We rent out automated guided vehicles by the week. They come back with worn tyres, knocked corners and no service history.
We need a powered, steered wheel unit that bolts under the chassis and carries, drives and steers one corner of the vehicle.

1. Volume and price: 400 a year, at a unit price of about €2,400.
2. Load: 300 kg on the wheel and 500 N sideways. It must also take knocks of 69 N·m about the axle and 144 N·m about the steering axis without damage.
3. Wheel: 150 mm diameter, to sit level with our other wheels. It must not mark floors.
4. Supply: 48 V, with 400 W for driving and 200 W for steering, and 24 V for controls.
5. Driving: move its own 300 kg share at 1 m/s up a 5 % ramp, and hold it there with the power cut.
6. Steering: 180° each way at 150°/s or faster, on the spot, fully loaded, on dry concrete. Free play in the heading must stay under 0.5°.
7. Mounting: our chassis underside is 218 mm above the floor and has six clearance holes for M10. Measured from the steering axis, with x along straight travel and y toward the vehicle's middle, they are at (±90, 0), (±90, 100), (0, 100) and (−80, −65) mm. We cut the opening for whatever rises through.
8. Room: 450 mm overall height from the floor. Nothing that turns with the steering may leave a 250 mm circle. Ground clearance beside the wheel is at least 15 mm.
9. Mass: 25 kg at most, so that one fitter can handle it.
10. Surroundings: indoors, 5 to 40 °C, with dust, stretch film and damp mopping.
11. Service: a worn tyre is changed from the vehicle's outer side in 15 minutes with hand tools. Any lubricant is also renewed with the unit in place. Spares must fit any unit, with no matched pairs.

## Design

**What one loaded wheel asks for**

On the ramp, with 2 % rolling resistance, the wheel must push 3,000 × (0.05 + 0.02) = 210 N. That is 15.8 N·m at a 75 mm radius. At 1 m/s it turns at 127 rpm.

Steering on the spot scrubs a 58 mm wide tread. With a friction of 0.7 and a mean arm of a quarter of the width, this takes 0.7 × 3,000 × 0.0145 = 30 N·m.

The 69 N·m knock is 920 N at the floor. Together with 500 N sideways, it tilts everything above the wheel.

**Motors that stay still above the chassis**

A traction motor lying beside the wheel would need the fewest gears. The 400 W servo is 159 mm long, though, and would start 29 mm from the steering axis. It would reach 188 mm, against the 125 mm that the circle allows, and its cables would twist with every turn.

Both motors therefore stand upright on a fixed plate. The traction motor sits on the steering axis and drives down through it, so no cable crosses the joint. The price is that one full steering turn rolls the wheel a twentieth of a turn, which the controller must take out.

The steering motor and its reducer stand at (72, −72), the corner that the chassis bolts leave free. There the reducer's Ø60 foot stands wholly on a 210 × 220 mm plate.

**Twenty to one, down past the tyre**

The traction servo gives 1.27 N·m at 3,000 rpm. Through 20:1 at 90 % efficiency that is 22.9 N·m and 150 rpm, or 1.18 m/s. A single worm stage at perhaps 70 % would give 17.8 N·m, which is little margin over 15.8, and the loss becomes heat.

The ratio is split into a 17:85 helical pair and a 12:48 bevel pair. The helical pair steps 53 mm sideways, so that the vertical shaft passes the tyre. Its Ø32 bearings keep 4 mm of wall to the housing's front face.

Ground clearance limits the bevel wheel. The housing foot is 20 mm off the floor. A 60-tooth wheel of the same module is 21 mm larger and would leave 9.5 mm.

Lapped spiral bevels would run more quietly, but they are sold and replaced as pairs. Straight milled teeth with a crowned pinion let any wheel run with any pinion. These four gears are case-hardening steel 16MnCr5.

An Oldham coupling with an acetal disc joins motor and pinion, because the pilots and the slewing ring put the two slightly out of line.

**A steering bearing with a hole through it**

A kingpin would stand where the traction drive comes down. A slewing ring with an 86 mm bore leaves that way open.

At the balls, 190.5 mm up, the floor forces tilt the ring with 175 and 95 N·m, or 199 N·m together. Under 3,000 N this moves the load 66 mm off centre, outside the ball circle's 61 mm radius, so a plain thrust race would tip open. Four-point raceways with 36 balls of 8 mm hold both ways.

The outer ring carries 106 teeth of module 1.5, which saves a separate gear. A 30-tooth pinion and a 25:1 reducer make 88.3:1. The 0.64 N·m servo then gives 0.64 × 88.3 × 0.85 = 48 N·m and 204°/s. The reducer's 12 arcmin shrinks to 3.4 at the wheel, and the open mesh adds 5.2. A dearer low-backlash reducer isn't needed.

**Sixty-eight millimetres between tyre and chassis**

From the tyre's top at 150 mm the stack is:
- 3 mm of air
- a 5 mm housing tongue
- the 22 mm carrier
- the 21 mm ring gear
- 5 mm of air
- the 12 mm plate

The tongue carries the input pinion's lower bearing and closes the gear chamber over the wheel.

Film drawn into the 3 mm under it could jam. A scraper on each side of the tongue, bent from 2 mm steel sheet and screwed under the carrier, therefore stands 1 mm off the tyre.

The chassis bolts screw into the plate itself. An M10 nut hanging at 90 mm would come to about 81 mm, which is where the ring gear's tips run.

The steering teeth need a skirt against dust. A round one would have only 4 mm for its wall and its air, between the tips at 81 mm and the bolts at 85 mm. The skirt therefore hangs on the plate's edges, outside the bolts. Its two halves are folded from 1 mm aluminium and slide off sideways, two screws each. The floor passes 1 mm under the steering pinion and 1 mm over the gearbox's breather.

**A wheel that comes off outward**

The steel core is dished, so the front axle bearing sits inside the wheel's width. Taken at the bearings' middles, the front one carries (3,000 × 80.5 + 500 × 75)/63 = 4.4 kN from the payload and the side force. Bending in the Ø30 shaft there is 90 N·m, or 34 MPa, and about 100 MPa with a notch factor of 3 for the bearing's shoulder, which is low for 42CrMo4.

The two tapered bearings stand face to face. Back to back would spread the load better, but the shaft nut would then have to set preload as well as clamp the bevel wheel. Here a shim in the rear cover sets preload.

Six M6 screws from outside hold the wheel. At 8 kN each and a friction of 0.1 they grip 6 × 800 × 0.0225 = 108 N·m, against 69.

**Processes that suit 400 a year**

Milled from solid, the housing would start as a 16 kg block of 130 × 125 × 141 mm. The price aim settles it: housing and carrier are sand-cast in ductile iron, with machined faces. The carrier's pocket is left as cast, with 2° of draft.

The bearing rings are turned from 42CrMo4 tube, with hardened and ground raceways. The plate is laser-cut, then bored. The tread is polyurethane (TPU), moulded onto the core. Dark rubber would risk marks on the floor.

Dowels keep pieces interchangeable. One of the carrier's two dowels lies in a slot, so the scatter in their spacing doesn't matter.

**Leads, oil and grease**

The 48 V, 24 V and bus cables plug into the drive boxes on the motors. The only lead on the unit belongs to the homing switch, and it stays on the fixed side.

The traction gears run in 0.2 l of oil. The fill hole in the carrier's back sets its level, and the drain plug is sunk in the foot. The slewing ring's grease nipple is on the plate.

**Building and servicing it**

1. The axle goes into the housing from the front. The bevel wheel, rear bearing, nut and cover follow from behind.
2. The bevel shaft drops in from above, and its shim and the axle's spacer set the mesh.
3. The driven gear, carrier and input shaft close the gearbox, and the film scrapers go under the carrier.
4. The slewing ring, the plate with its reducer, the steering pinion, the skirt and the motors follow.
5. The wheel goes on after them, and comes off again without disturbing the rest.

**Check against the brief**

1. Price: not costed; quotes for 400 a year must be set against €2,400. Castings, stock servos with built-in drives and the 12 arcmin reducer serve it.
2. Loads: to be tested. Axle, wheel screws and ring screws (10 × 3.4 kN × 0.1 × 0.07 = 238 N·m against 144) have margin. Two places are less sure:
   - The bevel flanks see an estimated 1,850 MPa at peak, which a full tooth calculation must clear before release.
   - The reducer's shaft takes 1.9 kN from the pinion (144/0.0795/cos 20°), which its supplier must confirm.
3. Wheel: 150 mm, met. Marking is to be tested.
4. Supply: met, with 48 V servos of 400 and 200 W, and 24 V for logic, brakes and switch.
5. Driving: met, with 1.18 m/s and 22.9 N·m against 15.8. Holding needs 0.56 N·m from the motor's brake, to be confirmed with its supplier.
6. Steering: met on range (no stop within 180° each way), speed (204°/s against 150), torque (48 against 30 N·m) and free play (0.14° in the gears and 0.05° at the pinion's key, against 0.5°). Homing is to be tested. Without a brake the heading could drift with the power off. On the move that could swing the vehicle toward someone, so the steering servo is the type with a brake, about 36 mm longer and somewhat dearer. The brake's holding torque is to be confirmed with its supplier.
7. Mounting: met on height (218 mm) and on the six places, which have M10 threads. The traction drive's hood reaches 84 mm toward −x, up to the hole at (−90, 0), so the opening and the way in are still to be worked out with the buyer. Fitting this motor from above, once the plate is bolted up, would spare the hole.
8. Room: met on the circle (219 of 250 mm) and the clearance (20 mm against 15, while the tyre wears and flattens by no more than 5). The height is 218 + 91 + 136 = 445 mm, over plate, reducer and braked servo. That leaves only 5 mm, so this servo's exact length is still to be checked.
9. Mass: estimated at 21.6 to 23.1 kg, to be weighed. The steering brake takes 0.4 kg of it, and the skirt and scrapers 0.2 kg. The dished core, the carrier's pocket and the holes in the driven gear help.
10. Surroundings: to be tested with dust and with film. The skirt closes the steering teeth in, but for 82.5 − 81 = 1.5 mm round their tips and the tooth gaps themselves, where some dust can still rise. The scrapers leave 1 mm over the tyre, so what slips past them has 3 − 1 = 2 mm to spare under the tongue. Damp mopping and 5 to 40 °C aren't shown: the blackened iron and steel need a rust protection, and the servos' heat at 40 °C a calculation.
11. Service: access met with the vehicle jacked up, since the oil drain has only 20 mm under it, and with the chassis opening cut clear of the grease nipple; the 15 minutes to be tested. The steering teeth can be greased once the skirt's halves are off. No pairs are matched, but a gearbox rebuild needs its shims and the axle's spacer fitted again.

Two more points stay open. The ring gear has 3.9 mm of rim between its tooth roots and the screw counterbores, 1.15 tooth depths where 1.2 is usual, so its stress under the 144 N·m knock has to be worked out. The steering drive's box also reaches about 149 mm toward the vehicle's outer side, 44 mm past the plate, and the buyer has yet to say whether there is room.

design.py (build123d, millimetres) builds the pieces and their assembly, and ends with product, the parts list, where each made piece names the folder of its shop programs. Its other words: bodies: what moves as one, the first standing still; joins: how the copies of a body hold; joints: a tree, each at 0 in the pose drawn; couples: gears, screws, belts and cables; cables: drawn only; order: each copy with the way it comes from, and how far; show: about six seconds of the product at work; stands: false if it is held, hung or bolted down; mounted: what a wall, door or bench holds; part_of: the larger machine; carries: the load of its use; yearly: how many are made in a year; spec: the ratings, loads, sizes and flows of such a product; drives: what moves each axis; tools: tool points with their payload; unit: two parts of one bought reducer or screw; tolerances: datums, sizes and fits that matter, by piece. Part 1 of 3:

FILE: design.py
"""Upright steer-and-drive wheel module for an AGV: 150 mm wheel, 400 W traction, 200 W steering, 300 kg."""

from math import acos, asin, atan, cos, degrees, exp, hypot, pi, radians, sin, sqrt, tan

from build123d import *


# ---------------------------------------------------------------- fits and screws
PRESS, SLIP, PILOT = 0.01, 0.02, 0.03  # on the shaft: k5 bearing seat, keyed hub, centring pilot
TIGHT = 0.03  # on the shaft: press fit that carries torque
LEAD = 0.5  # lead-in chamfer
EDGE = 0.4  # break of the cut edges that a hand meets
CLOCK_PLAY = 0.1  # in the hole for a dowel that only clocks a piece: its pilot centres it, and its screws carry the torque
PITCH = {3: 0.5, 4: 0.7, 5: 0.8, 6: 1.0, 10: 1.5}
FINE = 1  # pitch of the oil plugs and the bearing nuts
CLEAR = {4: 4.5, 5: 5.5, 6: 6.6}
COUNTERBORE = {4: 8, 5: 9.5, 6: 11}
HEAD = {4: 7, 5: 8.5, 6: 10}
TAP_RUN = 3  # pitches of core hole under a thread
PRESSURE_ANGLE = radians(20)
MOTOR_PILOT, MOTOR_PCD, MOTOR_SHAFT, MOTOR_SHAFT_L, MOTOR_SHOULDER, UNIT_PILOT_H = 50, 70, 14, 30, 4, 3  # 60 mm servo flange

# ---------------------------------------------------------------- wheel; z of its pieces runs along the axle
WHEEL_D, WHEEL_W, CORE_D = 150, 58, 134
AXLE_Z = WHEEL_D / 2
TREAD_R, TREAD_CROWN = 3, 0.3
GRIP_D, GRIP_W = 136, 40  # a raised, knurled land keys the tread to the core
HUB_D, HUB_FACE, HUB_BORE = 70, -30, 30
RIM_BORE, HUB_SEAT = 123, -17  # dished from behind
HUB_PCD, HUB_PHASE, HUB_SCREW_SEAT, HUB_DOWEL = 45, -11, -22.5, 6

# ---------------------------------------------------------------- carrier and housing
BAND_D, BAND_Z, BAND_H, EAR_H = 155, 158, 22, 20
HOUSING_W, HOUSING_FRONT, HOUSING_BACK, HOUSING_R = 130, 33, 83, 5
EAR_Y, EAR_BLEND, LIP_T = 105, 9, 8  # the arched back covers the driven gear
WAIST_W, WAIST_Z, WAIST_R = 110, 30, 8.5  # its round foot
TOP = BAND_Z - AXLE_Z  # the housing's joint face, over the axle
CHAMBER_R, CHAMBER_NOSE, CHAMBER_BLEND, CHAMBER_H = 46, 15, 9, 15  # gear chamber
JOINT_FACE = 5  # least width of the sealed face round it, with its edge break
TONGUE_T, TONGUE_R, TONGUE_BLEND = 5, CHAMBER_NOSE + JOINT_FACE, 9
TONGUE_SCREWS, TONGUE_SEAT = [(s * 26, 9.5) for s in (-1, 1)], 15.5  # draw the tongue up to the carrier
SCRAPER_X, SCRAPER_END, SCRAPER_T, SCRAPER_GAP = 50, 68, 2, 1  # keep film out of the air between tyre and tongue
SCRAPER_SCREWS = [(s * 62, y) for s in (1, -1) for y in (-23, 23)]
LAND_H, LAND_PLAY = 2.5, 0.1  # the housing's land that plugs the chamber
NUT_POCKET_D, NUT_POCKET_H = 26, 19
SPIGOT_D, SPIGOT_H = 130, 1.5  # centres the ring gear
POCKET_R, POCKET_W, POCKET_FLOOR, POCKET_ARC, POCKET_DRAFT, CAST_FILLET = 47, 21, 6, (175, 190), 2, 4  # lightening
CASE_X, CASE_SCREW_Y, CASE_DOWEL_Y, CASE_SEAT, CASE_DOWEL = 57.5, (41.5, 75), 60, 13, 6
CASE_SCREWS = [(s * CASE_X, y) for s in (-1, 1) for y in CASE_SCREW_Y]
CASE_DOWELS = [(s * CASE_X, CASE_DOWEL_Y) for s in (-1, 1)]
DOWEL_DEPTH = 8.5
DOWEL_SLOT, SLOT_VENT = (CASE_DOWEL + 1, CASE_DOWEL + SLIP), 5  # the first dowel locates the carrier; the second lies in a slot that points at the first
BOSS_D, BOSS_FACE = 70, -2  # reaches into the wheel
CAVITY_D, CAVITY_FLOOR, THROAT_D, WEB_D = 88, 39, 57, 48  # the web is the 32006's abutment, and clears its cage
WELL_D, WELL_X, WELL_FLOOR = 22, 31, 12  # oil ways between the two stages, through which the bevel mesh is inspected
# Oil bath, 0.2 l of ISO VG 150, filled until it runs from the level plug: the helical teeth dip 4 deep, and all below them is flooded
OIL_PLUG, OIL_PLUG_L, OIL_PLUG_HEAD, OIL_SPOT_D = 8, 8, (12, 3), 13  # DIN 908 M8x1
LEVEL_PLUG, LEVEL_CORE = (36, 96, 11), 20  # in the back of the carrier's ear
VENT_XY, VENT_L = (0, 91), 4.5  # on top of the ear, over the oil
DRAIN_Y, DRAIN_Z = 49, OIL_PLUG_HEAD[1] - WAIST_W / 2  # sunk in the housing's foot
COVER_D, COVER_T, COVER_PCD, COVER_BOSS, COVER_NOSE, COVER_END, COVER_WALL = 109, 6, 99, 56, 75, 106.5, 4
COVER_ROOM = 41  # the 32005's abutment
ORING_D, ORING_CORD, ORING_GROOVE, ORING_Y = 85, 2, 2.7, 79.5

# ---------------------------------------------------------------- traction gears, 5 x 4 = 20:1
HELICAL_M, INPUT_TEETH, DRIVEN_TEETH, OFFSET = 1, 17, 85, 53
HELIX = degrees(acos(HELICAL_M * (INPUT_TEETH + DRIVEN_TEETH) / 2 / OFFSET))
INPUT_PITCH_D, DRIVEN_PITCH_D = (HELICAL_M * z / cos(radians(HELIX)) for z in (INPUT_TEETH, DRIVEN_TEETH))
INPUT_FACE, DRIVEN_FACE, HELICAL_BACKLASH = 11, 10, 0.08
MESH_Z = 166.5  # middle of the helical mesh
BEVEL_M, BEVEL_TEETH, CROWN_TEETH, BEVEL_FACE = 1.75, 12, 48, 13
BEVEL_CONE = BEVEL_M * hypot(BEVEL_TEETH, CROWN_TEETH) / 2
BEVEL_THIN = 0.05  # modules off each tooth, for backlash
TIP_RELIEF, TIP_RELIEF_H = 0.01, 0.35  # modules off each flank at its tip, and how far down that reaches
# teeth, pitch angle; in modules: profile shift, addendum, depth at which the flank ends in the round root; crowning at toe and heel
BEVEL = (BEVEL_TEETH, atan(BEVEL_TEETH / CROWN_TEETH), 0.45, 1.3, 0.37, 0.015)
CROWN = (CROWN_TEETH, atan(CROWN_TEETH / BEVEL_TEETH), -0.45, 0.6, 1.08, 0)

# bearings and seals: bore, outside, width
NOSE_BEARING, INPUT_BEARING, BEVEL_BEARING = (10, 19, 5), (25, 37, 7), (12, 32, 10)  # 6800; 6805, greased for life, C3 as the pinion swells its seat; two 7201 back to back
FRONT_BEARING, REAR_BEARING = (30, 55, 17), (25, 47, 15)  # 32006, 32005
FRONT_CUP, REAR_CUP = 13, 11.5
NOSE_BORE, FRONT_BORE = NOSE_BEARING[1] - PRESS, FRONT_BEARING[1] - 0.04  # M7 and P7 seats
INPUT_BORE, REAR_BORE = INPUT_BEARING[1], REAR_BEARING[1]  # H7: these outer rings slide, the one into its flange, the other so that its shim can be changed
NOSE_JOURNAL = NOSE_BEARING[0] - 0.01  # g6: it slides in the 6800, and the 6805 alone locates the input shaft
NOSE_RELIEF = (15, 0.6)  # clears the inner ring
INPUT_SEAL, OUTPUT_SEAL = (28, 38, 7), (35, 52, 7)
SHIM = 0.5  # nominal: each shim is picked, and the output spacer faced, to the gauged distances that set mesh and preload

# input pinion, from the foot of its journal; it is a piece apart from its hub, so that the hob can run out
INPUT_Z = BAND_Z + LAND_H - NOSE_BEARING[2]
INPUT_TEETH_Z = MESH_Z - INPUT_FACE / 2 - INPUT_Z
INPUT_COLLAR_D, INPUT_COLLAR, INPUT_STUB_D, INPUT_L = 14.5, 17.5, 12, 30

# input hub, from the pinion's collar
INPUT_HUB_Z = INPUT_Z + INPUT_COLLAR
INPUT_SEAT, INPUT_HUB_FLOOR, INPUT_HUB_L = 2.5, 13, 19  # the floor lies 2 under the motor's shaft
SNAP_RING, SNAP_GROOVE = (24, 27.5, 1.2), 1.3
INPUT_BEARING_Z, LEDGE_D, INPUT_FLOAT = INPUT_HUB_Z + INPUT_SEAT, 34, 0.1  # its outer ring lies between the carrier's ledge and the flange
FLANGE_Z = BAND_Z + BAND_H + SPIGOT_H
FLANGE_D, FLANGE_T, FLANGE_BODY, FLANGE_PILOT_H, FLANGE_H, FLANGE_PCD = 64, 5, 44, 5.7, 9.5, 54

# Oldham coupling: it takes up the offset and the end play that the pilots and the slewing ring put between motor and pinion
COUPLING_D, COUPLING_BORE, DISC_T, DISC_Z = 34, 16, 10, INPUT_HUB_Z + INPUT_HUB_L
TENON_W, TENON_D, TENON_H, COUPLING_FLOAT = 8, 27, 4, 1
MOTOR_HUB_Z, MOTOR_HUB_L, MOTOR_TENON_H = DISC_Z + DISC_T + COUPLING_FLOAT, 11, TENON_H + COUPLING_FLOAT
DISC_SLOT_H = (TENON_H + 0.5, MOTOR_TENON_H)  # below and above
HUB_SLIT, HUB_CLAMP_X, HUB_CLAMP_SEAT = 1, 12, 6

# bevel pinion shaft, from the cones' apex on the axle
BEVEL_COLLAR_D, BEVEL_SEAT, BEVEL_SPACER, BEVEL_THROAT = 17, 47, 9, 27
SPACER_MATCH = 0.003  # plus or minus, on both spacers' ground length: equal spacers leave the 7201 pair the end play that it is sold with
DRIVEN_Z = BEVEL_SEAT + 2 * BEVEL_BEARING[2] + BEVEL_SPACER
DRIVEN_HUB_D, DRIVEN_HUB_L, DRIVEN_RECESS, DRIVEN_HOLE, DRIVEN_HOLE_PCD = 19, 17, 32, 8, 57
DRIVEN_TEETH_Z = MESH_Z - DRIVEN_FACE / 2 - AXLE_Z - DRIVEN_Z
BEVEL_NUT = DRIVEN_Z + DRIVEN_HUB_L
BEVEL_END, BEVEL_RELIEF = BEVEL_NUT + 7, 10.4  # M12x1
# The retainer clamps both outer rings down on the shim, whatever its thickness
RETAINER_D, RETAINER_PITCH, RETAINER_BORE, RETAINER_NOSE, RETAINER_H, RETAINER_SLOT = 35, 1.5, 27.5, 3.5, 9, (4, 2)
RETAINER_THREAD, RETAINER_CORE = 8, 10.5  # depths in the housing
DRIVEN_KEY, CROWN_KEY = (4, 4, 14, 2.5, 1.8), (8, 7, 18, 4, 3.3)  # DIN 6885 A: b, h, l, t1, t2
PINION_KEY, MOTOR_KEY = (5, 5, 18, 3, 2.3), (5, 5, 10, 3, 2.3)
DRIVEN_KEY_Z = DRIVEN_Z + 0.5 + DRIVEN_KEY[2] / 2

# output shaft, along the axle from the steering axis
OUT_FLANGE_D, OUT_FLANGE_T, FRONT_Y = 60, 12, 9
CROWN_HUB_D, CROWN_HUB, CROWN_WEB, CROWN_BACK, CROWN_MOAT = 42, -1, 9.5, 19, 28.8  # from the apex
CROWN_KEY_Y = OFFSET + (CROWN_HUB + CROWN_BACK) / 2 - 0.5
REAR_Y = OFFSET + CROWN_BACK + 1
REAR_END = REAR_Y + REAR_BEARING[2]
CROWN_SEAT_END, REAR_SEAT_END = OFFSET + CROWN_BACK - 0.7, REAR_END - 0.9  # both seats end short, so that the locknut clamps the bevel wheel and the cones and never a step of the shaft
NUT_COLLAR = (30, 4)  # keeps the nut off the 32005's cage
LOCKNUT_Y, LOCKNUT = REAR_END + NUT_COLLAR[1], (20, 32, 9)  # KMK 4
OUT_END, OUT_RELIEF, OUT_RELIEF_W = LOCKNUT_Y + LOCKNUT[2] + 1, 18.4, 1.5  # M20x1

# ---------------------------------------------------------------- slewing ring and steering gears
STEER_M, RING_TEETH, PINION_TEETH, STEER_BACKLASH = 1.5, 106, 30, 0.06
RING_Z, RING_H = BAND_Z + BAND_H, 21
PINION_FACE, PINION_HUB_D, PINION_H, PINION_RECESS = 15, 28, 27.5, (22, 4)
PINION_Z = RING_Z + RING_H - PINION_FACE - 0.5  # 1 under the heads of the reducer's bolts
STEER_CENTRES, STEER_ANGLE = STEER_M * (RING_TEETH + PINION_TEETH) / 2, -45
BALL_D, BALL_PCD, BALLS, BALL_PLAY, RACE_R = 8, 122, 36, 0.02, 4.2  # four-point raceways
RACE_OFFSET = (RACE_R - BALL_D / 2 - BALL_PLAY) / sqrt(2)  # of each arc's centre from the ball's
BALL_Z = RING_Z + RING_H / 2
RING_BORE, SEAL_GROOVE_D, SEAL_GROOVE_W, SEAL_INSET = 124, 129, 2, 4  # a groove near each face holds the foot of a seal strip
SEAL_GROOVES = (SEAL_INSET, RING_H - SEAL_INSET)
RING_SCREW, RING_PCD = 4, 140  # class 12.9, as near the inner ring as a driver can come
RING_COUNTERBORE, RING_SCREW_SEAT = 7.5, 16.5  # narrow, to keep the rim under the teeth
RING_SCREW_ARC = 268  # about the front: its ends lie between the gear chamber and the carrier's screws
RING_SCREW_ANGLES = [-90 + RING_SCREW_ARC * (k / 9 - 0.5) for k in range(10)]
RING_DOWEL, RING_PIN_R = 5, 71  # the dowel and the home target stand on this radius, clear of the rim under the teeth
INNER_D, INNER_BORE, INNER_PCD, INNER_PILOT = 120, 86, 100, 1.5
INNER_Z = FLANGE_Z + 0.5
PLUG_D, PLUG_END, PLUG_PIN, PLUG_PIN_R, PLUG_PIN_L = 10, 59, 4, 50, 30  # the pin also clocks the ring to the plate, so that the grease way lines up
PLUG_HEAD_D, PLUG_HEAD, PLUG_FLAT = 12, (38.5, 42.5), 5  # it is gripped by its head, and clocked by the flat
PLUG_ANGLE, PLUG_RELIEF = -90, 0.1  # it lies where traction doesn't tilt the ring, and its track is set back so that no ball bears on it
GREASE_D, GREASE_R = 3, 50

# ---------------------------------------------------------------- plate
PLATE_W, PLATE_L, PLATE_T, PLATE_R, PLATE_Z, CHASSIS_EDGE = 210, 220, 12, 5, 206, 15
PLATE_BACK = PLATE_L - PLATE_W / 2
PLATE_TOP = PLATE_Z + PLATE_T
INNER_H = PLATE_Z + INNER_PILOT - INNER_Z
INNER_SCREW_SEAT = 5.5
CHASSIS_HOLES = [(s * (PLATE_W / 2 - CHASSIS_EDGE), y) for s in (-1, 1) for y in (0, PLATE_BACK - CHASSIS_EDGE)] + [(-80, -65)]
CHASSIS_HOLES += [(0, PLATE_BACK - CHASSIS_EDGE)]
CHASSIS_THREAD = 10  # tapped, for bolts that come down through the chassis: no nut or head hangs beside the ring gear
SWITCH_D, SWITCH_R, SWITCH_GAP, SWITCH_THREAD, SWITCH_L = 12, 71.5, 1, 28.5, 42.5
WASHER_T, TARGET_H = 1, 1.5  # on its washer the target keeps the ring 3.5 from a switch that lets go by 2.8
SWITCH_NUT, SWITCH_FLATS = (17, 4), (10.8, 4)  # across flats, height
SWITCH_Z = RING_Z + RING_H + WASHER_T + TARGET_H + SWITCH_GAP
# The skirt hangs on the plate's edges, outside the chassis bolts; its floor passes between the steering pinion and the breather
SKIRT_T, SKIRT_PLAY, SKIRT_GAP, SKIRT_SLIT = 1, 0.2, 1.5, 0.2
SKIRT_Z, SKIRT_TOP = PINION_Z - 2, PLATE_T - 2  # the top is measured from the plate's underside
SKIRT_SCREWS = [(y, PLATE_T / 2) for y in (-50, 50)]

# ---------------------------------------------------------------- servos and reducer, from their mounting faces
FRAME, FRAME_FLAT, FRAME_FLANGE = 60, 19.5, 7
STEER_L, TRACTION_L, CAP_L, SHIELD_L, BRAKE_L = 136, 159, 24, 8, 36
STATOR_D, ROTOR_D, SERVO_BEARING = 52, 27, (15, 32, 9)
BOX_BACK, BOX_STEP, BOX_FRONT, BOX_H, BOX_UPPER, BOX_WALL = 34.5, 50.5, 65, 91, 71, 2
HOOD_X, HOOD_W, HOOD_H, HOOD_DROP, HOOD_FRONT = 7, 37, 25, 39, 84
SIGNAL_X, SIGNAL_DROP, SIGNAL_W, SIGNAL_H = -21.2, 30, 9.5, 17.5
SERVICE_X, SERVICE_DROP, SERVICE_W, SERVICE_H, SERVICE_PROUD = -20.2, 42.5, 10, 6.5, 2
BOX_STEP_R, HOOD_R, BUS_PITCH = 4, 2, 17
EARTH_NOTCH = (13, 2.5, 8)  # width, depth, height
LAMP_X, LAMP_DROP, LAMP_PITCH, LAMP_D = -19.7, 54.5, 5, 3.6
POWER_DROP, POWER_W, POWER_H = 85, 29, 7.5
BOX_SCREWS = [(s * 25.5, y, drop) for s in (-1, 1) for y, drop in ((BOX_FRONT, 5), (BOX_STEP, 86))]
REDUCER_D, REDUCER_PILOT, REDUCER_PCD, REDUCER_SHAFT_L = 60, 40, 52, 28  # 60 mm planetary reducer
BARREL_Z, BARREL_TOP, ADAPTER_Z, REDUCER_H = 11, 54, 67, 91
ACCESS_X, ACCESS_Z, ACCESS_D = -13, 77, 11
SUN_D, PLANET_D, STAGE_RATIO, STAGE_Z, STAGE_W = 12, 18, 5, (19, 39), 10  # pitch circles of both stages
STEER_MOTOR_Z = PLATE_TOP + REDUCER_H

# ---------------------------------------------------------------- the switch's coiled lead
LEAD_D, COIL_X, COIL_Y, COIL_Z, COIL_A, COIL_B, COIL_LEAN = 3.5, -44, -46, 343, 40, 45, 14
COIL_TURNS = [(3.4, -1.5, 13), (1.2, 3.2, 12), (-3.2, 2, 5), (0, -3.6, 7), (-3.4, -2, 1)]  # outward, backward, and how far each turn fans out
LEAD_PLUG_D, LEAD_PLUG_XY = 9.5, (17, -2)  # its end lies on the traction motor
TIE_ANGLES, TIE_BORE = (-86, 194, 64), 12


# ================================================================ helpers
def polar(r, angle):
    return r * cos(radians(angle)), r * sin(radians(angle))


def circle_of(pcd, count, start=0):
    return [polar(pcd / 2, start + 360 * k / count) for k in range(count)]


STEER_XY = polar(STEER_CENTRES, STEER_ANGLE)
SWITCH_XY = (0, -SWITCH_R)
RING_DOWEL_XY, TARGET_XY = (RING_PIN_R, 0), (0, -RING_PIN_R)
GREASE_XY, PLUG_PIN_XY = (0, GREASE_R), polar(PLUG_PIN_R, PLUG_ANGLE)
RING_SCREWS = [polar(RING_PCD / 2, a) for a in RING_SCREW_ANGLES]
INNER_SCREWS = circle_of(INNER_PCD, 8, 22.5)
MOTOR_SCREWS = circle_of(MOTOR_PCD, 4, 45)
REDUCER_BOLTS = [(STEER_XY[0] + x, STEER_XY[1] + y) for x, y in circle_of(REDUCER_PCD, 4)]
FLANGE_SCREWS = circle_of(FLANGE_PCD, 4, 45)
COVER_SCREWS = circle_of(COVER_PCD, 6)
JACKING_HOLES = circle_of(COVER_PCD, 2, 90)  # M5: two of the cover's own screws push it off
HUB_SCREWS, HUB_DOWELS = circle_of(HUB_PCD, 6), circle_of(HUB_PCD, 2, 90)
DRIVEN_HOLES = circle_of(DRIVEN_HOLE_PCD, 6, 30)
WELLS = [(s * WELL_X, OFFSET) for s in (-1, 1)]
# depth of full thread in the blind tapped holes
RING_THREAD, FLANGE_THREAD, CASE_THREAD, COVER_THREAD, INNER_THREAD, TARGET_THREAD, OIL_THREAD, GUARD_THREAD = 10, 10, 14, 12, 14, 8, 10, 8


def chamfered(path):
    """A turned contour (diameter, z[, chamfer]) as points (radius, z). Its ends count as meeting a face."""
    points, out = [Vector(p[0] / 2, p[1]) for p in path], []
    for k, (p, given) in enumerate(zip(points, path)):
        size = given[2] if len(given) > 2 else 0
        ways = [(points[j] - p).normalized() if 0 <= j < len(points) else Vector(1 if size < 0 else -1, 0) for j in (k - 1, k + 1)]
        out += [p + way * abs(size) for way in ways] if size else [p]
    return [(p.X, p.Y) for p in out]


def section(outside, inside=()):
    """Half the section of a turned piece; both contours rise along z. A bore's mouth takes a negative chamfer."""
    outer = chamfered(outside)
    inner = chamfered(inside) if inside else []
    if not inner or inner[0][1] > outer[0][1] + 1e-6:
        inner.insert(0, (0, outer[0][1]))
    if inner[-1][1] < outer[-1][1] - 1e-6:
        inner.append((0, outer[-1][1]))
    return Plane.XZ * Face(Wire.make_polygon(outer + inner[::-1]))


def sleeve(bore, outside, z0, z1, edge=0.0):
    """Half the section of a plain ring."""
    return section([(outside, z0, edge), (outside, z1, edge)], [(bore, z0, -edge), (bore, z1, -edge)] if bore else ())


def places(face, points):
    """Places on a plane."""
    return [face.location * Pos(*p) for p in points]


def level(z, up=1):
    """A plane at height z whose x is the piece's, looking up or down; its y is the piece's looking up, and reversed looking down."""
    return Plane((0, 0, z), (1, 0, 0), (0, 0, up))


def drilled(d, depth):
    """Half the section of a blind hole down from z = 0, with the drill's point."""
    return section([(0.2, -depth - 0.18 * d), (d, -depth), (d, 0)])


def tapped(d, depth, pitch=None):
    """A blind tapped hole down from z = 0: the thread at its major diameter, and the core hole under it."""
    pitch = pitch or PITCH[d]
    core, floor = d - pitch, depth + TAP_RUN * pitch
    with BuildPart() as hole:
        revolve(section([(0.2, -floor - 0.18 * core), (core, -floor), (core, -depth), (d, -depth), (d, 0)]))
    return hole.part


def reamed(d, depth):
    """A blind dowel hole down from z = 0, with the pilot hole under it."""
    with BuildPart() as hole:
        revolve(section([(0.2, -depth - 1 - 0.18 * d), (d - 0.2, -depth - 1), (d - 0.2, -depth), (d, -depth), (d, 0)]))
    return hole.part


def keyway(d, key):
    """Section of a hub's keyway, toward +x."""
    return Pos((d / 2 + key[4]) / 2, 0) * Face.make_rect(d / 2 + key[4], key[0])


def key_seat(d, key, z):
    """Outline of a shaft's keyway, on the plane of its floor."""
    with BuildSketch(Plane.YZ.offset(d / 2 - key[3])) as seat:
        with Locations((0, z)):
            SlotOverall(key[2], key[0], rotation=90)
    return seat.sketch


def involute(angle):
    return tan(angle) - angle


def gear_outline(module, teeth, backlash, helix=0, addendum=1.0):
    """Transverse section of an involute gear, with a tooth on +x."""
    angle = atan(tan(PRESSURE_ANGLE) / cos(radians(helix)))
    r = module * teeth / 2 / cos(radians(helix))
    base, root, tip = r * cos(angle), r - 1.25 * module, r + addendum * module
    half = lambda at: degrees(pi / 2 / teeth - backlash / 2 / r + involute(angle) - involute(acos(base / max(at, base))))
    foot = max(base, root + 0.25 * module)
    radii, step, edges = (foot, (2 * foot + tip) / 3, tip), 360 / teeth, []
    for k in range(teeth):
        up, down = ([polar(at, k * step + side * half(at)) for at in radii] for side in (-1, 1))
        edges += [Edge.make_three_point_arc(*up), Edge.make_three_point_arc(up[2], polar(tip, k * step), down[2]), Edge.make_three_point_arc(*down[::-1])]
        floor = [polar(root, k * step + half(foot) + degrees(0.12 * module / r)), polar(root, (k + 1) * step - half(foot) - degrees(0.12 * module / r))]
        edges += [Edge.make_line(a, b) for a, b in zip([down[0], *floor], [*floor, polar(foot, (k + 1) * step - half(foot))])]
    return Face(Wire(edges))


def tooth_gaps(teeth):
    """What the hob takes from a steering gear's turned blank."""
    return Face(Wire.make_circle(STEER_M * (teeth + 4) / 2), [gear_outline(STEER_M, teeth, STEER_BACKLASH, addendum=1.1).outer_wire()])


def helical_teeth(teeth, hand, z, face):
    """A helical gear's toothed disc; the middle of its face has a tooth on +x."""
    twist = hand * degrees(face * sin(radians(HELIX)) * 2 / HELICAL_M / teeth)
    outline = Pos(0, 0, z) * Rot(0, 0, -twist / 2) * gear_outline(HELICAL_M, teeth, HELICAL_BACKLASH, HELIX)
    return Solid.extrude_linear_with_rotation(outline, (0, 0, z), (0, 0, face), twist)


def cone_point(gear, distance, height):
    """(diameter, z) of a bevel gear at a cone distance, so many modules over its pitch cone."""
    angle, rise = gear[1], height * BEVEL_M * distance / BEVEL_CONE
    return 2 * (distance * sin(angle) + rise * cos(angle)), distance * cos(angle) - rise * sin(angle)


def bevel_flank(gear, distance, count=3):
    """Half of the tooth gap on +x at a cone distance: the root's middle, then the involute from its foot to past the tip."""
    teeth, angle, shift, addendum, foot, _ = gear
    r = teeth / cos(angle) / 2
    base = r * cos(PRESSURE_ANGLE)
    start = (pi / 2 - 2 * shift * tan(PRESSURE_ANGLE) + BEVEL_THIN) / 2 / r - involute(PRESSURE_ANGLE)
    radii = [r - foot + (foot + addendum + 0.25) * (k / (count - 1)) ** 1.4 for k in range(count)]
    relief = lambda at: TIP_RELIEF * max(0, 1 + (at - r - addendum) / TIP_RELIEF_H) ** 2
    flank = [(at, start + involute(acos(base / at)) + relief(at) / at) for at in radii]
    lean = start + tan(acos(base / radii[0]))
    fillet_r = radii[0] * sin(flank[0][1]) / cos(lean)
    root = radii[0] * cos(flank[0][1]) - fillet_r * (1 - sin(lean))
    axis, points = Vector(sin(angle), 0, cos(angle)), []
    for at, turn in [(root, 0), *flank]:
        d, z = cone_point(gear, BEVEL_CONE, at - r)
        p = Vector(*polar(d / 2, degrees(turn / cos(angle))), z)
        points.append(p * (distance / p.dot(axis)))
    return points


def crowning(gear, distance):
    """How far a flank is set back at a cone distance, so that it bears in the middle of its face."""
    return gear[5] * (2 * (BEVEL_CONE - distance) / BEVEL_FACE - 1) ** 2


def bevel_gap(gear):
    """A tooth gap, lofted from before the toe to behind the heel."""
    faces = []
    for distance in (BEVEL_CONE - BEVEL_FACE - 0.8, BEVEL_CONE - BEVEL_FACE / 2, BEVEL_CONE + 0.8):
        root, *flank = bevel_flank(gear, distance, 8)
        left = [p + (0, crowning(gear, distance), 0) for p in flank]
        right = [Vector(p.X, -p.Y, p.Z) for p in left]
        faces.append(Face(Wire([Edge.make_three_point_arc(right[0], root, left[0]), Edge.make_spline(left), Edge.make_line(left[-1], right[-1]), Edge.make_spline(right)])))
    with BuildPart() as gap:
        loft(faces)
    return gap.part


def raceway(side, radius):
    """The gothic arch of one ring: side 1 is the outer ring's. Points (radius, height over the balls) of its lip, a flank point and its apex."""
    off = RACE_OFFSET
    apex = degrees(asin(off / radius))
    return [(BALL_PCD / 2 + side * (x - off), y - off) for x, y in (polar(radius, a) for a in (85, 45, apex))]


def race_section(side, z, relief=0.0):
    lip, flank, apex = raceway(side, RACE_R + relief)
    up, down = ([(r, z + way * h) for r, h in (lip, flank, apex)] for way in (1, -1))
    return Plane.XZ * Face(Wire([Edge.make_three_point_arc(*up), Edge.make_three_point_arc(*down), Edge.make_line(up[0], down[0])]))


def corners_near(sketch, points):
    return [sketch.vertices().sort_by_distance((*p, 0))[0] for p in points]


def chamber_outline(play=0.0):
    """Keyhole round the driven gear and the input pinion."""
    with BuildSketch() as keyhole:
        Circle(CHAMBER_NOSE - play)
        with Locations((0, OFFSET)):
            Circle(CHAMBER_R - play)
        fillet(corners_near(keyhole, [(s * CHAMBER_NOSE, CHAMBER_NOSE / 2) for s in (-1, 1)]), CHAMBER_BLEND + play)
    return keyhole.sketch


def block_outline(back=True):
    """Plan of the housing's upper block, with or without its arched back."""
    x = HOUSING_W / 2
    with BuildSketch() as plan:
        with BuildLine():
            Polyline((-x, HOUSING_BACK), (-x, HOUSING_FRONT), (x, HOUSING_FRONT), (x, HOUSING_BACK))
            if back:
                ThreePointArc((x, HOUSING_BACK), (0, EAR_Y), (-x, HOUSING_BACK))
            else:
                Line((x, HOUSING_BACK), (-x, HOUSING_BACK))
        make_face()
        fillet(plan.vertices().group_by(Axis.Y)[0], HOUSING_R)
    return plan.sketch


def tongue_outline():
    """Plan of the upper block with the tongue, which carries the input pinion's nose and closes the gear chamber with a face all round it."""
    big = CHAMBER_R + JOINT_FACE
    lean = -degrees(asin((big - TONGUE_R) / OFFSET))
    (x0, y0), (x1, y1) = polar(TONGUE_R, lean), polar(big, lean)
    root = (sqrt(big**2 - (OFFSET - HOUSING_FRONT) ** 2), HOUSING_FRONT)
    with BuildSketch() as plan:
        with BuildLine():
            ThreePointArc((-x0, y0), (0, -TONGUE_R), (x0, y0))
            Line((x0, y0), (x1, OFFSET + y1))
            RadiusArc((x1, OFFSET + y1), root, -big)
            Line(root, (-root[0], root[1]))
            RadiusArc((-root[0], root[1]), (-x1, OFFSET + y1), -big)
            Line((-x1, OFFSET + y1), (-x0, y0))
        make_face()
        add(block_outline(False))
        fillet(corners_near(plan, [(s * root[0], root[1]) for s in (-1, 1)]), TONGUE_BLEND)
    return plan.sketch


def waist_outline():
    """The housing seen along the axle, in (x, z)."""
    with BuildSketch() as view:
        Circle(WAIST_W / 2)
        Rectangle(WAIST_W, WAIST_Z, align=(Align.CENTER, Align.MIN))
        with Locations((0, WAIST_Z)):
            Rectangle(HOUSING_W, TOP - WAIST_Z, align=(Align.CENTER, Align.MIN))
        fillet(corners_near(view, [(s * WAIST_W / 2, WAIST_Z) for s in (-1, 1)]), WAIST_R)
        chamfer(corners_near(view, [(s * HOUSING_W / 2, WAIST_Z) for s in (-1, 1)]), EDGE)
    return view.sketch


def carrier_outline():
    with BuildSketch() as plan:
        Circle(BAND_D / 2)
        add(block_outline())
        y = sqrt(BAND_D**2 - HOUSING_W**2) / 2
        fillet(corners_near(plan, [(s * HOUSING_W / 2, y) for s in (-1, 1)]), EAR_BLEND)
    return plan.sketch


def pocket_outline():
    with BuildSketch() as plan:
        SlotArc(Edge.make_circle(POCKET_R, start_angle=POCKET_ARC[0], end_angle=sum(POCKET_ARC)), POCKET_W)
    return plan.sketch


def lightening_pocket(top):
    """Left as cast, with draft and a round floor edge."""
    with BuildPart() as pocket:
        extrude(Pos(0, 0, POCKET_FLOOR) * pocket_outline(), top - POCKET_FLOOR, dir=(0, 0, 1), taper=-POCKET_DRAFT)
        fillet(pocket.faces().sort_by(Axis.Z)[0].edges(), CAST_FILLET)
    return pocket.part


def plate_outline():
    with BuildSketch() as plan:
        with Locations((0, PLATE_BACK - PLATE_L / 2)):
            RectangleRounded(PLATE_W, PLATE_L, PLATE_R)
    return plan.sketch


# ================================================================ turned contours: outside and inside, as (diameter, z[, chamfer])
RING_TIP, PINION_TIP = (STEER_M * (z + 2) for z in (RING_TEETH, PINION_TEETH))
RING_TURNED = (
    [(RING_TIP, 0, 1), (RING_TIP, RING_H, 1)],
    [(SPIGOT_D, 0, -LEAD), (SPIGOT_D, SPIGOT_H + 0.3), (RING_BORE, SPIGOT_H + 0.3), (RING_BORE, RING_H, -LEAD)],
)
INNER_TURNED = ([(INNER_D - PILOT, 0, LEAD), (INNER_D - PILOT, INNER_H, LEAD)], [(INNER_BORE, 0, -LEAD), (INNER_BORE, INNER_H, -LEAD)])
PLUG_TURNED = ([(PLUG_HEAD_D, PLUG_HEAD[0], LEAD), (PLUG_HEAD_D, PLUG_HEAD[1]), (PLUG_D - SLIP, PLUG_HEAD[1]), (PLUG_D - SLIP, PLUG_END, 0.3)], [])
PINION_TURNED = (
    [(PINION_TIP, 0, LEAD), (PINION_TIP, PINION_FACE, LEAD), (PINION_HUB_D, PINION_FACE), (PINION_HUB_D, PINION_H, LEAD)],
    [(PINION_RECESS[0], 0, -LEAD), PINION_RECESS, (MOTOR_SHAFT, PINION_RECESS[1], 0.3), (MOTOR_SHAFT, PINION_H, -LEAD)],
)
WASHER_TURNED = ([(19, 0, 0.3), (19, PINION_RECESS[1], 0.3)], [(11.3, 0), (CLEAR[5], 2.9), (CLEAR[5], PINION_RECESS[1])])  # countersunk for ISO 10642 M5
FLANGE_SEAT = INPUT_BEARING_Z + INPUT_BEARING[2] + INPUT_FLOAT - FLANGE_Z
FLANGE_TURNED = (
    [(FLANGE_BODY - PILOT, -FLANGE_PILOT_H, LEAD), (FLANGE_BODY - PILOT, 0), (FLANGE_D, 0, 0.3), (FLANGE_D, FLANGE_T, LEAD), (FLANGE_BODY, FLANGE_T), (FLANGE_BODY, FLANGE_H, LEAD)],
    [(INPUT_BORE, -FLANGE_PILOT_H, -LEAD), (INPUT_BORE, FLANGE_SEAT), (LEDGE_D, FLANGE_SEAT), (LEDGE_D, FLANGE_H - INPUT_SEAL[2]), (INPUT_SEAL[1], FLANGE_H - INPUT_SEAL[2]), (INPUT_SEAL[1], FLANGE_H, -LEAD)],
)
LEDGE = INPUT_BEARING_Z - BAND_Z
CARRIER_BORE = [(LEDGE_D, CHAMBER_H - 0.5), (LEDGE_D, LEDGE), (FLANGE_BODY, LEDGE), (FLANGE_BODY, BAND_H + SPIGOT_H, -LEAD)]
INPUT_TIP, DRIVEN_TIP = INPUT_PITCH_D + 2 * HELICAL_M, DRIVEN_PITCH_D + 2 * HELICAL_M
INPUT_TURNED = (
    [(NOSE_JOURNAL, 0, LEAD), (NOSE_JOURNAL, INPUT_TEETH_Z), (INPUT_TIP, INPUT_TEETH_Z), (INPUT_TIP, INPUT_TEETH_Z + INPUT_FACE), (INPUT_COLLAR_D, INPUT_TEETH_Z + INPUT_FACE),
     (INPUT_COLLAR_D, INPUT_COLLAR), (INPUT_STUB_D + TIGHT, INPUT_COLLAR), (INPUT_STUB_D + TIGHT, INPUT_L, LEAD)],
    [],
)
INPUT_SHOULDER = INPUT_SEAT + INPUT_BEARING[2]
INPUT_HUB_TURNED = (
    [(INPUT_BEARING[0] + PRESS, 0, 0.3), (INPUT_BEARING[0] + PRESS, INPUT_SEAT - SNAP_GROOVE), (SNAP_RING[0], INPUT_SEAT - SNAP_GROOVE), (SNAP_RING[0], INPUT_SEAT),
     (INPUT_BEARING[0] + PRESS, INPUT_SEAT), (INPUT_BEARING[0] + PRESS, INPUT_SHOULDER), (INPUT_SEAL[0], INPUT_SHOULDER), (INPUT_SEAL[0], INPUT_HUB_L - 1),
     (TENON_D, INPUT_HUB_L), (TENON_D, INPUT_HUB_L + TENON_H, LEAD)],
    [(INPUT_STUB_D, 0, -LEAD), (INPUT_STUB_D, INPUT_HUB_FLOOR), (COUPLING_BORE, INPUT_HUB_FLOOR), (COUPLING_BORE, INPUT_HUB_L + TENON_H, -LEAD)],
)
MOTOR_HUB_TURNED = (
    [(TENON_D, -MOTOR_TENON_H, LEAD), (TENON_D, 0), (COUPLING_D, 0, LEAD), (COUPLING_D, MOTOR_HUB_L, LEAD)],
    [(COUPLING_BORE, -MOTOR_TENON_H, -LEAD), (COUPLING_BORE, 0), (MOTOR_SHAFT, 0), (MOTOR_SHAFT, MOTOR_HUB_L, -0.3)],
)
DRIVEN_TURNED = (
    [(DRIVEN_HUB_D, 0, 0.3), (DRIVEN_HUB_D, 2), (DRIVEN_HUB_D + 5, 2, LEAD), (DRIVEN_HUB_D + 5, DRIVEN_TEETH_Z), (DRIVEN_TIP, DRIVEN_TEETH_Z), (DRIVEN_TIP, DRIVEN_TEETH_Z + DRIVEN_FACE)],
    [(BEVEL_BEARING[0], 0, -LEAD), (BEVEL_BEARING[0], DRIVEN_HUB_L, 0.3), (DRIVEN_RECESS, DRIVEN_HUB_L), (DRIVEN_RECESS, DRIVEN_TEETH_Z + DRIVEN_FACE, -LEAD)],
)
BEVEL_TOE, BEVEL_HEEL = (cone_point(BEVEL, at, BEVEL[3]) for at in (BEVEL_CONE - BEVEL_FACE, BEVEL_CONE))
BEVEL_BACK = cone_point(BEVEL, BEVEL_CONE, 0)[1]
BEVEL_TURNED = (
    [BEVEL_TOE, BEVEL_HEEL, (BEVEL_HEEL[0], BEVEL_BACK), (BEVEL_COLLAR_D, BEVEL_BACK), (BEVEL_COLLAR_D, BEVEL_SEAT),
     (BEVEL_BEARING[0] + PRESS, BEVEL_SEAT), (BEVEL_BEARING[0] + PRESS, DRIVEN_Z - 0.5), (BEVEL_BEARING[0] - SLIP, DRIVEN_Z - 0.5), (BEVEL_BEARING[0] - SLIP, BEVEL_NUT - 2),
     (BEVEL_RELIEF, BEVEL_NUT - 2), (BEVEL_RELIEF, BEVEL_NUT), (12, BEVEL_NUT), (12, BEVEL_END, 0.8)],
    [],
)
CROWN_TOE, CROWN_HEEL = (cone_point(CROWN, at, CROWN[3]) for at in (BEVEL_CONE - BEVEL_FACE, BEVEL_CONE))
CROWN_RIM = cone_point(CROWN, BEVEL_CONE, -2)
CROWN_TURNED = (
    [(CROWN_HUB_D, CROWN_HUB, LEAD), (CROWN_HUB_D, CROWN_TOE[1]), CROWN_TOE, CROWN_HEEL, CROWN_RIM, (CROWN_RIM[0], CROWN_BACK, 1)],
    [(FRONT_BEARING[0], CROWN_HUB, -LEAD), (FRONT_BEARING[0], CROWN_BACK, -LEAD)],
)
OUT_TURNED = (
    [(HUB_BORE - PILOT, HUB_FACE + LEAD, 1), (HUB_BORE - PILOT, HUB_SEAT), (OUT_FLANGE_D, HUB_SEAT, LEAD), (OUT_FLANGE_D, HUB_SEAT + OUT_FLANGE_T, LEAD),
     (OUTPUT_SEAL[0], HUB_SEAT + OUT_FLANGE_T), (OUTPUT_SEAL[0], FRONT_Y, LEAD), (FRONT_BEARING[0] + PRESS, FRONT_Y), (FRONT_BEARING[0] + PRESS, FRONT_Y + FRONT_BEARING[2] - 0.5),
     (FRONT_BEARING[0] - SLIP, FRONT_Y + FRONT_BEARING[2] - 0.5), (FRONT_BEARING[0] - SLIP, CROWN_SEAT_END, LEAD), (REAR_BEARING[0] + PRESS, CROWN_SEAT_END),
     (REAR_BEARING[0] + PRESS, REAR_SEAT_END, LEAD), (LOCKNUT[0], REAR_SEAT_END), (LOCKNUT[0], LOCKNUT_Y - OUT_RELIEF_W), (OUT_RELIEF, LOCKNUT_Y - OUT_RELIEF_W),
     (OUT_RELIEF, LOCKNUT_Y), (LOCKNUT[0], LOCKNUT_Y), (LOCKNUT[0], OUT_END, 0.8)],
    [],
)
COVER_TURNED = (
    [(CAVITY_D - PILOT, COVER_NOSE, LEAD), (CAVITY_D - PILOT, ORING_Y - ORING_GROOVE / 2), (ORING_D, ORING_Y - ORING_GROOVE / 2), (ORING_D, ORING_Y + ORING_GROOVE / 2),
     (CAVITY_D - PILOT, ORING_Y + ORING_GROOVE / 2), (CAVITY_D - PILOT, HOUSING_BACK), (COVER_D, HOUSING_BACK, 0.3), (COVER_D, HOUSING_BACK + COVER_T, 1),
     (COVER_BOSS, HOUSING_BACK + COVER_T), (COVER_BOSS, COVER_END, 2)],
    [(REAR_BORE, COVER_NOSE, -LEAD), (REAR_BORE, REAR_END + SHIM), (COVER_ROOM, REAR_END + SHIM), (COVER_ROOM, COVER_END - COVER_WALL), (0, COVER_END - COVER_WALL)],
)
CORE_RIM = [(CORE_D, -WHEEL_W / 2), (CORE_D, -GRIP_W / 2 - 1), (GRIP_D, -GRIP_W / 2), (GRIP_D, GRIP_W / 2), (CORE_D, GRIP_W / 2 + 1), (CORE_D, WHEEL_W / 2)]
CORE_TURNED = (
    [(HUB_D + 2, HUB_FACE, 1), (HUB_D + 2, -WHEEL_W / 2), *CORE_RIM],
    [(HUB_BORE, HUB_FACE, -LEAD), (HUB_BORE, HUB_SEAT, LEAD), (RIM_BORE, HUB_SEAT, 3), (RIM_BORE, WHEEL_W / 2, -1)],
)


def spacer_turned(bore, outside, length):
    return [(outside, 0, 0.3), (outside, length, 0.3)], [(bore, 0, -0.3), (bore, length, -0.3)]


OUT_SPACER_TURNED = spacer_turned(FRONT_BEARING[0] + 0.1, 38, OFFSET + CROWN_HUB - FRONT_Y - FRONT_BEARING[2])
INNER_SPACER_TURNED = spacer_turned(BEVEL_BEARING[0] + 0.1, 17, BEVEL_SPACER)
OUTER_SPACER_TURNED = spacer_turned(BEVEL_THROAT, BEVEL_BEARING[1] - 0.1, BEVEL_SPACER)
DISC_TURNED = spacer_turned(COUPLING_BORE, COUPLING_D, DISC_T)
NUT_COLLAR_TURNED = spacer_turned(LOCKNUT[0] + 0.1, *NUT_COLLAR)
RETAINER_TURNED = (
    [(BEVEL_BEARING[1] - 0.2, 0, 0.3), (BEVEL_BEARING[1] - 0.2, RETAINER_NOSE), (RETAINER_D, RETAINER_NOSE, 0.8), (RETAINER_D, RETAINER_H, 0.8)],
    [(RETAINER_BORE, 0, -0.3), (RETAINER_BORE, RETAINER_H, -0.3)],
)

# ================================================================ made pieces
def make_mounting_plate():
    with BuildPart() as chassis_hole:  # countersunk at both mouths
        revolve(section([(CHASSIS_THREAD, 0, -EDGE), (CHASSIS_THREAD, PLATE_T, -EDGE)]))
    with BuildPart() as plate:
        extrude(plate_outline(), PLATE_T)
        chamfer(plate.edges().filter_by(Plane.XY), EDGE)
        with Locations(CHASSIS_HOLES):
            add(chassis_hole.part, mode=Mode.SUBTRACT)
        for centre, d in (((0, 0), MOTOR_PILOT), (STEER_XY, REDUCER_PILOT)):
            with Locations((*centre, PLATE_T)):
                CounterSinkHole(d / 2, d / 2 + LEAD, counter_sink_angle=90)
        Cylinder(INNER_D / 2, 2 * INNER_PILOT, mode=Mode.SUBTRACT)  # centres the inner ring
        with Locations(SKIRT_SEATS):
            add(tapped(4, GUARD_THREAD), mode=Mode.SUBTRACT)
        with Locations(places(level(PLATE_T), INNER_SCREWS)):
            CounterBoreHole(CLEAR[6] / 2, COUNTERBORE[6] / 2, PLATE_T - INNER_SCREW_SEAT)
            CounterSinkHole(COUNTERBORE[6] / 2, COUNTERBORE[6] / 2 + EDGE, 2 * EDGE, 90)
        for points, d in ((MOTOR_SCREWS, 5), (REDUCER_BOLTS, CLEAR[5]), ([SWITCH_XY], SWITCH_D), ([GREASE_XY], 6), ([PLUG_PIN_XY], CLEAR[PLUG_PIN])):
            with Locations(points):
                Hole(d / 2)
    return plate.part


SKIRT_SEATS = [Rot(0, 0, turn) * place for turn in (0, 180) for place in places(Plane.YZ.offset(PLATE_W / 2), SKIRT_SCREWS)]


def skirt_half(side):
    """Half of the folded tray round the steering teeth, toward +x or -x; the plate's underside is z = 0."""
    floor, middle = SKIRT_Z - PLATE_Z, PLATE_BACK - PLATE_L / 2
    with BuildPart() as half:
        with Locations((0, middle, floor)):
            Box(PLATE_W + 2 * SKIRT_T, PLATE_L + 2 * (SKIRT_PLAY + SKIRT_T), SKIRT_TOP - floor, align=(Align.CENTER, Align.CENTER, Align.MIN))
        with Locations((0, middle, floor + SKIRT_T)):
            Box(PLATE_W, PLATE_L + 2 * SKIRT_PLAY, PLATE_W, align=(Align.CENTER, Align.CENTER, Align.MIN), mode=Mode.SUBTRACT)
        Cylinder(RING_TIP / 2 + SKIRT_GAP, PLATE_W, mode=Mode.SUBTRACT)
        with Locations(places(Plane.YZ, SKIRT_SCREWS)):
            Hole(CLEAR[4] / 2)
        split(bisect_by=Plane.YZ.offset(side * SKIRT_SLIT / 2), keep=Keep.TOP if side > 0 else Keep.BOTTOM)
    return half.part


def make_right_skirt():
    return skirt_half(1)


def make_left_skirt():
    return skirt_half(-1)


def make_inner_ring():
    ball = BALL_Z - INNER_Z
    with BuildPart() as ring:
        revolve(section(*INNER_TURNED))
        revolve(race_section(-1, ball), mode=Mode.SUBTRACT)
        with Locations(places(level(INNER_H), INNER_SCREWS)):
            add(tapped(6, INNER_THREAD), mode=Mode.SUBTRACT)
        with BuildSketch(Plane.YZ.rotated((0, 0, PLUG_ANGLE))):  # loading hole
            with Locations((0, ball)):
                Circle(PLUG_D / 2)
        extrude(amount=INNER_D, mode=Mode.SUBTRACT)
        with Locations(PLUG_PIN_XY):
            Hole(PLUG_PIN / 2)
        with Locations((*GREASE_XY, INNER_H)):  # grease way, down and out to the raceway
            Hole(GREASE_D / 2, INNER_H - ball + GREASE_D / 2)
        with BuildSketch(Plane.XZ.offset(-GREASE_R)):
            with Locations((0, ball)):
                Circle(GREASE_D / 2 - 0.5)
        extrude(amount=-INNER_D, mode=Mode.SUBTRACT)
    return ring.part


def make_loading_plug():
    """Along z, which points outward in the ring; its end carries the raceway over the loading hole."""
    with BuildPart() as plug:
        revolve(section(*PLUG_TURNED))
        revolve(Rot(0, -90, 0) * race_section(-1, 0, PLUG_RELIEF), Axis.X, mode=Mode.SUBTRACT)
        split(bisect_by=Plane.YZ.offset(PLUG_FLAT), keep=Keep.BOTTOM)
        with Locations(Plane.YZ.location * Pos(0, PLUG_PIN_R)):
            Hole(PLUG_PIN / 2)
    return plug.part


def make_ring_gear():
    with BuildPart() as ring:
        revolve(section(*RING_TURNED))
        revolve(race_section(1, RING_H / 2), mode=Mode.SUBTRACT)
        for z in SEAL_GROOVES:
            revolve(sleeve(0, SEAL_GROOVE_D, z - SEAL_GROOVE_W / 2, z + SEAL_GROOVE_W / 2), mode=Mode.SUBTRACT)
        with Locations(places(level(RING_H), RING_SCREWS)):
            CounterBoreHole(CLEAR[RING_SCREW] / 2, RING_COUNTERBORE / 2, RING_H - RING_SCREW_SEAT)
        with Locations(RING_DOWEL_XY):
            Hole((RING_DOWEL + CLOCK_PLAY) / 2)
        with Locations((*TARGET_XY, RING_H)):
            CounterBoreHole((5 - PITCH[5]) / 2, 5 / 2, TARGET_THREAD)
        extrude(tooth_gaps(RING_TEETH), 2 * RING_H, both=True, mode=Mode.SUBTRACT, clean=False)
    return ring.part


def make_steering_pinion():
    with BuildPart() as pinion:
        revolve(section(*PINION_TURNED))
        extrude(keyway(MOTOR_SHAFT, PINION_KEY), PINION_H, mode=Mode.SUBTRACT)
        extrude(tooth_gaps(PINION_TEETH), PINION_H, both=True, mode=Mode.SUBTRACT, clean=False)
    return pinion.part


def make_end_washer():
    with BuildPart() as washer:
        revolve(section(*WASHER_TURNED))
    return washer.part


LEVEL_FACE = Pos(LEVEL_PLUG) * Rot(-90, 0, 0)
DRAIN_FACE = Pos(0, DRAIN_Y, DRAIN_Z) * Rot(180, 0, 0)


def make_carrier():
    """Cast, and machined everywhere but in its pocket."""
    top = BAND_H + SPIGOT_H
    with BuildPart() as carrier:
        extrude(carrier_outline(), EAR_H)
        chamfer(carrier.edges().filter_by(Plane.XY), EDGE)
        revolve(section([(BAND_D, EAR_H - EDGE), (BAND_D, BAND_H, EDGE), (SPIGOT_D - PILOT, BAND_H), (SPIGOT_D - PILOT, top, LEAD)]))
        extrude(chamber_outline(), CHAMBER_H, mode=Mode.SUBTRACT)
        with Locations((0, OFFSET)):
            Hole(NUT_POCKET_D / 2, NUT_POCKET_H)
        revolve(section(CARRIER_BORE), mode=Mode.SUBTRACT)
        add(lightening_pocket(top), mode=Mode.SUBTRACT)
        with Locations(places(level(top), CASE_SCREWS)):
            CounterBoreHole(CLEAR[6] / 2, COUNTERBORE[6] / 2, top - CASE_SEAT)
        with Locations(places(level(top), TONGUE_SCREWS)):
            CounterBoreHole(CLEAR[4] / 2, COUNTERBORE[4] / 2, top - TONGUE_SEAT)
        with Locations(CASE_DOWELS[0]):
            Hole(CASE_DOWEL / 2)
        with BuildSketch(), Locations(CASE_DOWELS[1]):
            SlotOverall(*DOWEL_SLOT)
        extrude(amount=DOWEL_DEPTH, mode=Mode.SUBTRACT)
        with Locations(CASE_DOWELS[1]):
            Hole(SLOT_VENT / 2)
        with Locations((*VENT_XY, EAR_H)):
            Hole(OIL_PLUG / 2, EAR_H - CHAMBER_H)
        with Locations(LEVEL_FACE):
            CounterBoreHole((OIL_PLUG - FINE) / 2, OIL_PLUG / 2, OIL_THREAD, LEVEL_CORE)
            Cylinder(OIL_SPOT_D / 2, OIL_SPOT_D, align=(Align.CENTER, Align.CENTER, Align.MIN), mode=Mode.SUBTRACT)
        with Locations(places(level(BAND_H), RING_SCREWS)):
            add(tapped(RING_SCREW, RING_THREAD), mode=Mode.SUBTRACT)
        with Locations((*RING_DOWEL_XY, BAND_H)):
            add(reamed(RING_DOWEL, DOWEL_DEPTH), mode=Mode.SUBTRACT)
        with Locations(places(level(top), FLANGE_SCREWS)):
            add(tapped(4, FLANGE_THREAD), mode=Mode.SUBTRACT)
        with Locations(places(level(0, -1), SCRAPER_SCREWS)):
            add(tapped(4, GUARD_THREAD), mode=Mode.SUBTRACT)
    return carrier.part


ALONG_AXLE = Plane((0, 0, 0), (1, 0, 0), (0, 1, 0))  # z of the wheel's pieces is the module's y


def housing_deck():
    """The slab under the joint face: the tongue in front and the arched lip behind, with their edges broken."""
    with BuildPart() as lip:
        extrude(Pos(0, 0, TOP - LIP_T) * block_outline(), LIP_T, dir=(0, 0, 1))
        chamfer(lip.edges().group_by(Axis.Z)[0].sort_by(Axis.Y)[-1], EDGE)
    with BuildPart() as deck:
        extrude(Pos(0, 0, TOP - TONGUE_T) * tongue_outline(), TONGUE_T, dir=(0, 0, 1))
        chamfer(deck.edges().group_by(Axis.Z)[0], EDGE)
        add(lip.part)
    return deck.part


def make_housing():
    """Cast and machined all over. Its origin is where the steering axis meets the axle."""
    land, back = TOP + LAND_H, ALONG_AXLE.offset(HOUSING_BACK)
    bores = [(OUTPUT_SEAL[1], BOSS_FACE), (OUTPUT_SEAL[1], BOSS_FACE + OUTPUT_SEAL[2] + 0.5), (WEB_D, BOSS_FACE + OUTPUT_SEAL[2] + 0.5), (WEB_D, FRONT_Y), (FRONT_BORE, FRONT_Y),
             (FRONT_BORE, FRONT_Y + FRONT_BEARING[2]), (THROAT_D, FRONT_Y + FRONT_BEARING[2]), (THROAT_D, CAVITY_FLOOR), (CAVITY_D, CAVITY_FLOOR), (CAVITY_D, HOUSING_BACK, -1)]
    bores[0] += (-LEAD,)
    with BuildPart() as housing:
        extrude(Plane.XZ.offset(-HOUSING_FRONT) * waist_outline(), HOUSING_BACK - HOUSING_FRONT, dir=(0, 1, 0))
        chamfer(housing.edges().filter_by(Plane.XZ).filter_by_position(Axis.Z, -TOP, TOP - LIP_T), EDGE)
        extrude(block_outline(False), TOP, both=True, mode=Mode.INTERSECT)
        add(housing_deck())
        chamfer(housing.faces().sort_by(Axis.Z)[-1].edges(), EDGE)
        extrude(Pos(0, 0, TOP) * chamber_outline(LAND_PLAY), LAND_H, dir=(0, 0, 1))
        revolve(ALONG_AXLE * section([(BOSS_D, BOSS_FACE, LEAD), (BOSS_D, HOUSING_FRONT)]), Axis.Y)
        revolve(ALONG_AXLE * section(bores), Axis.Y, mode=Mode.SUBTRACT)
        core, thread_end = land - RETAINER_CORE, land - RETAINER_THREAD
        shaft_bore = [(BEVEL_THROAT, BEVEL_TOE[1]), (BEVEL_THROAT, BEVEL_SEAT - SHIM), (BEVEL_BEARING[1], BEVEL_SEAT - SHIM), (BEVEL_BEARING[1], core, -LEAD),
                      (RETAINER_D - RETAINER_PITCH, core), (RETAINER_D - RETAINER_PITCH, thread_end), (RETAINER_D, thread_end), (RETAINER_D, land, -0.3)]
        revolve(Pos(0, OFFSET) * section(shaft_bore), Axis((0, OFFSET, 0), (0, 0, 1)), mode=Mode.SUBTRACT)
        floor = land - NOSE_BEARING[2]
        revolve(section([(NOSE_RELIEF[0], floor - NOSE_RELIEF[1]), (NOSE_RELIEF[0], floor), (NOSE_BORE, floor), (NOSE_BORE, land, -0.3)]), mode=Mode.SUBTRACT)
        with Locations(places(level(land), WELLS)):
            Hole(WELL_D / 2, land - WELL_FLOOR)
        with Locations(places(level(TOP), CASE_SCREWS)):
            add(tapped(6, CASE_THREAD), mode=Mode.SUBTRACT)
        with Locations(places(level(TOP), CASE_DOWELS)):
            add(reamed(CASE_DOWEL, DOWEL_DEPTH), mode=Mode.SUBTRACT)
        with Locations(places(back, COVER_SCREWS)):
            add(tapped(5, COVER_THREAD), mode=Mode.SUBTRACT)
        with Locations(places(level(TOP), TONGUE_SCREWS)):
            Hole(4 / 2, TONGUE_T)
        with Locations(DRAIN_FACE):
            Hole(OIL_PLUG / 2, OIL_THREAD)
            Cylinder(OIL_SPOT_D / 2, OIL_SPOT_D, align=(Align.CENTER, Align.CENTER, Align.MIN), mode=Mode.SUBTRACT)
    return housing.part


def make_input_flange():
    with BuildPart() as flange:
        revolve(section(*FLANGE_TURNED))
        with Locations(FLANGE_SCREWS):
            Hole(CLEAR[4] / 2)
    return flange.part


def make_rear_cover():
    with BuildPart() as cover:
        revolve(section(*COVER_TURNED))
        with Locations(places(level(HOUSING_BACK), COVER_SCREWS)):
            Hole(CLEAR[5] / 2, 2 * COVER_T)
        with Locations(places(level(HOUSING_BACK), JACKING_HOLES)):
            Hole(5 / 2, 2 * COVER_T)
    return cover.part
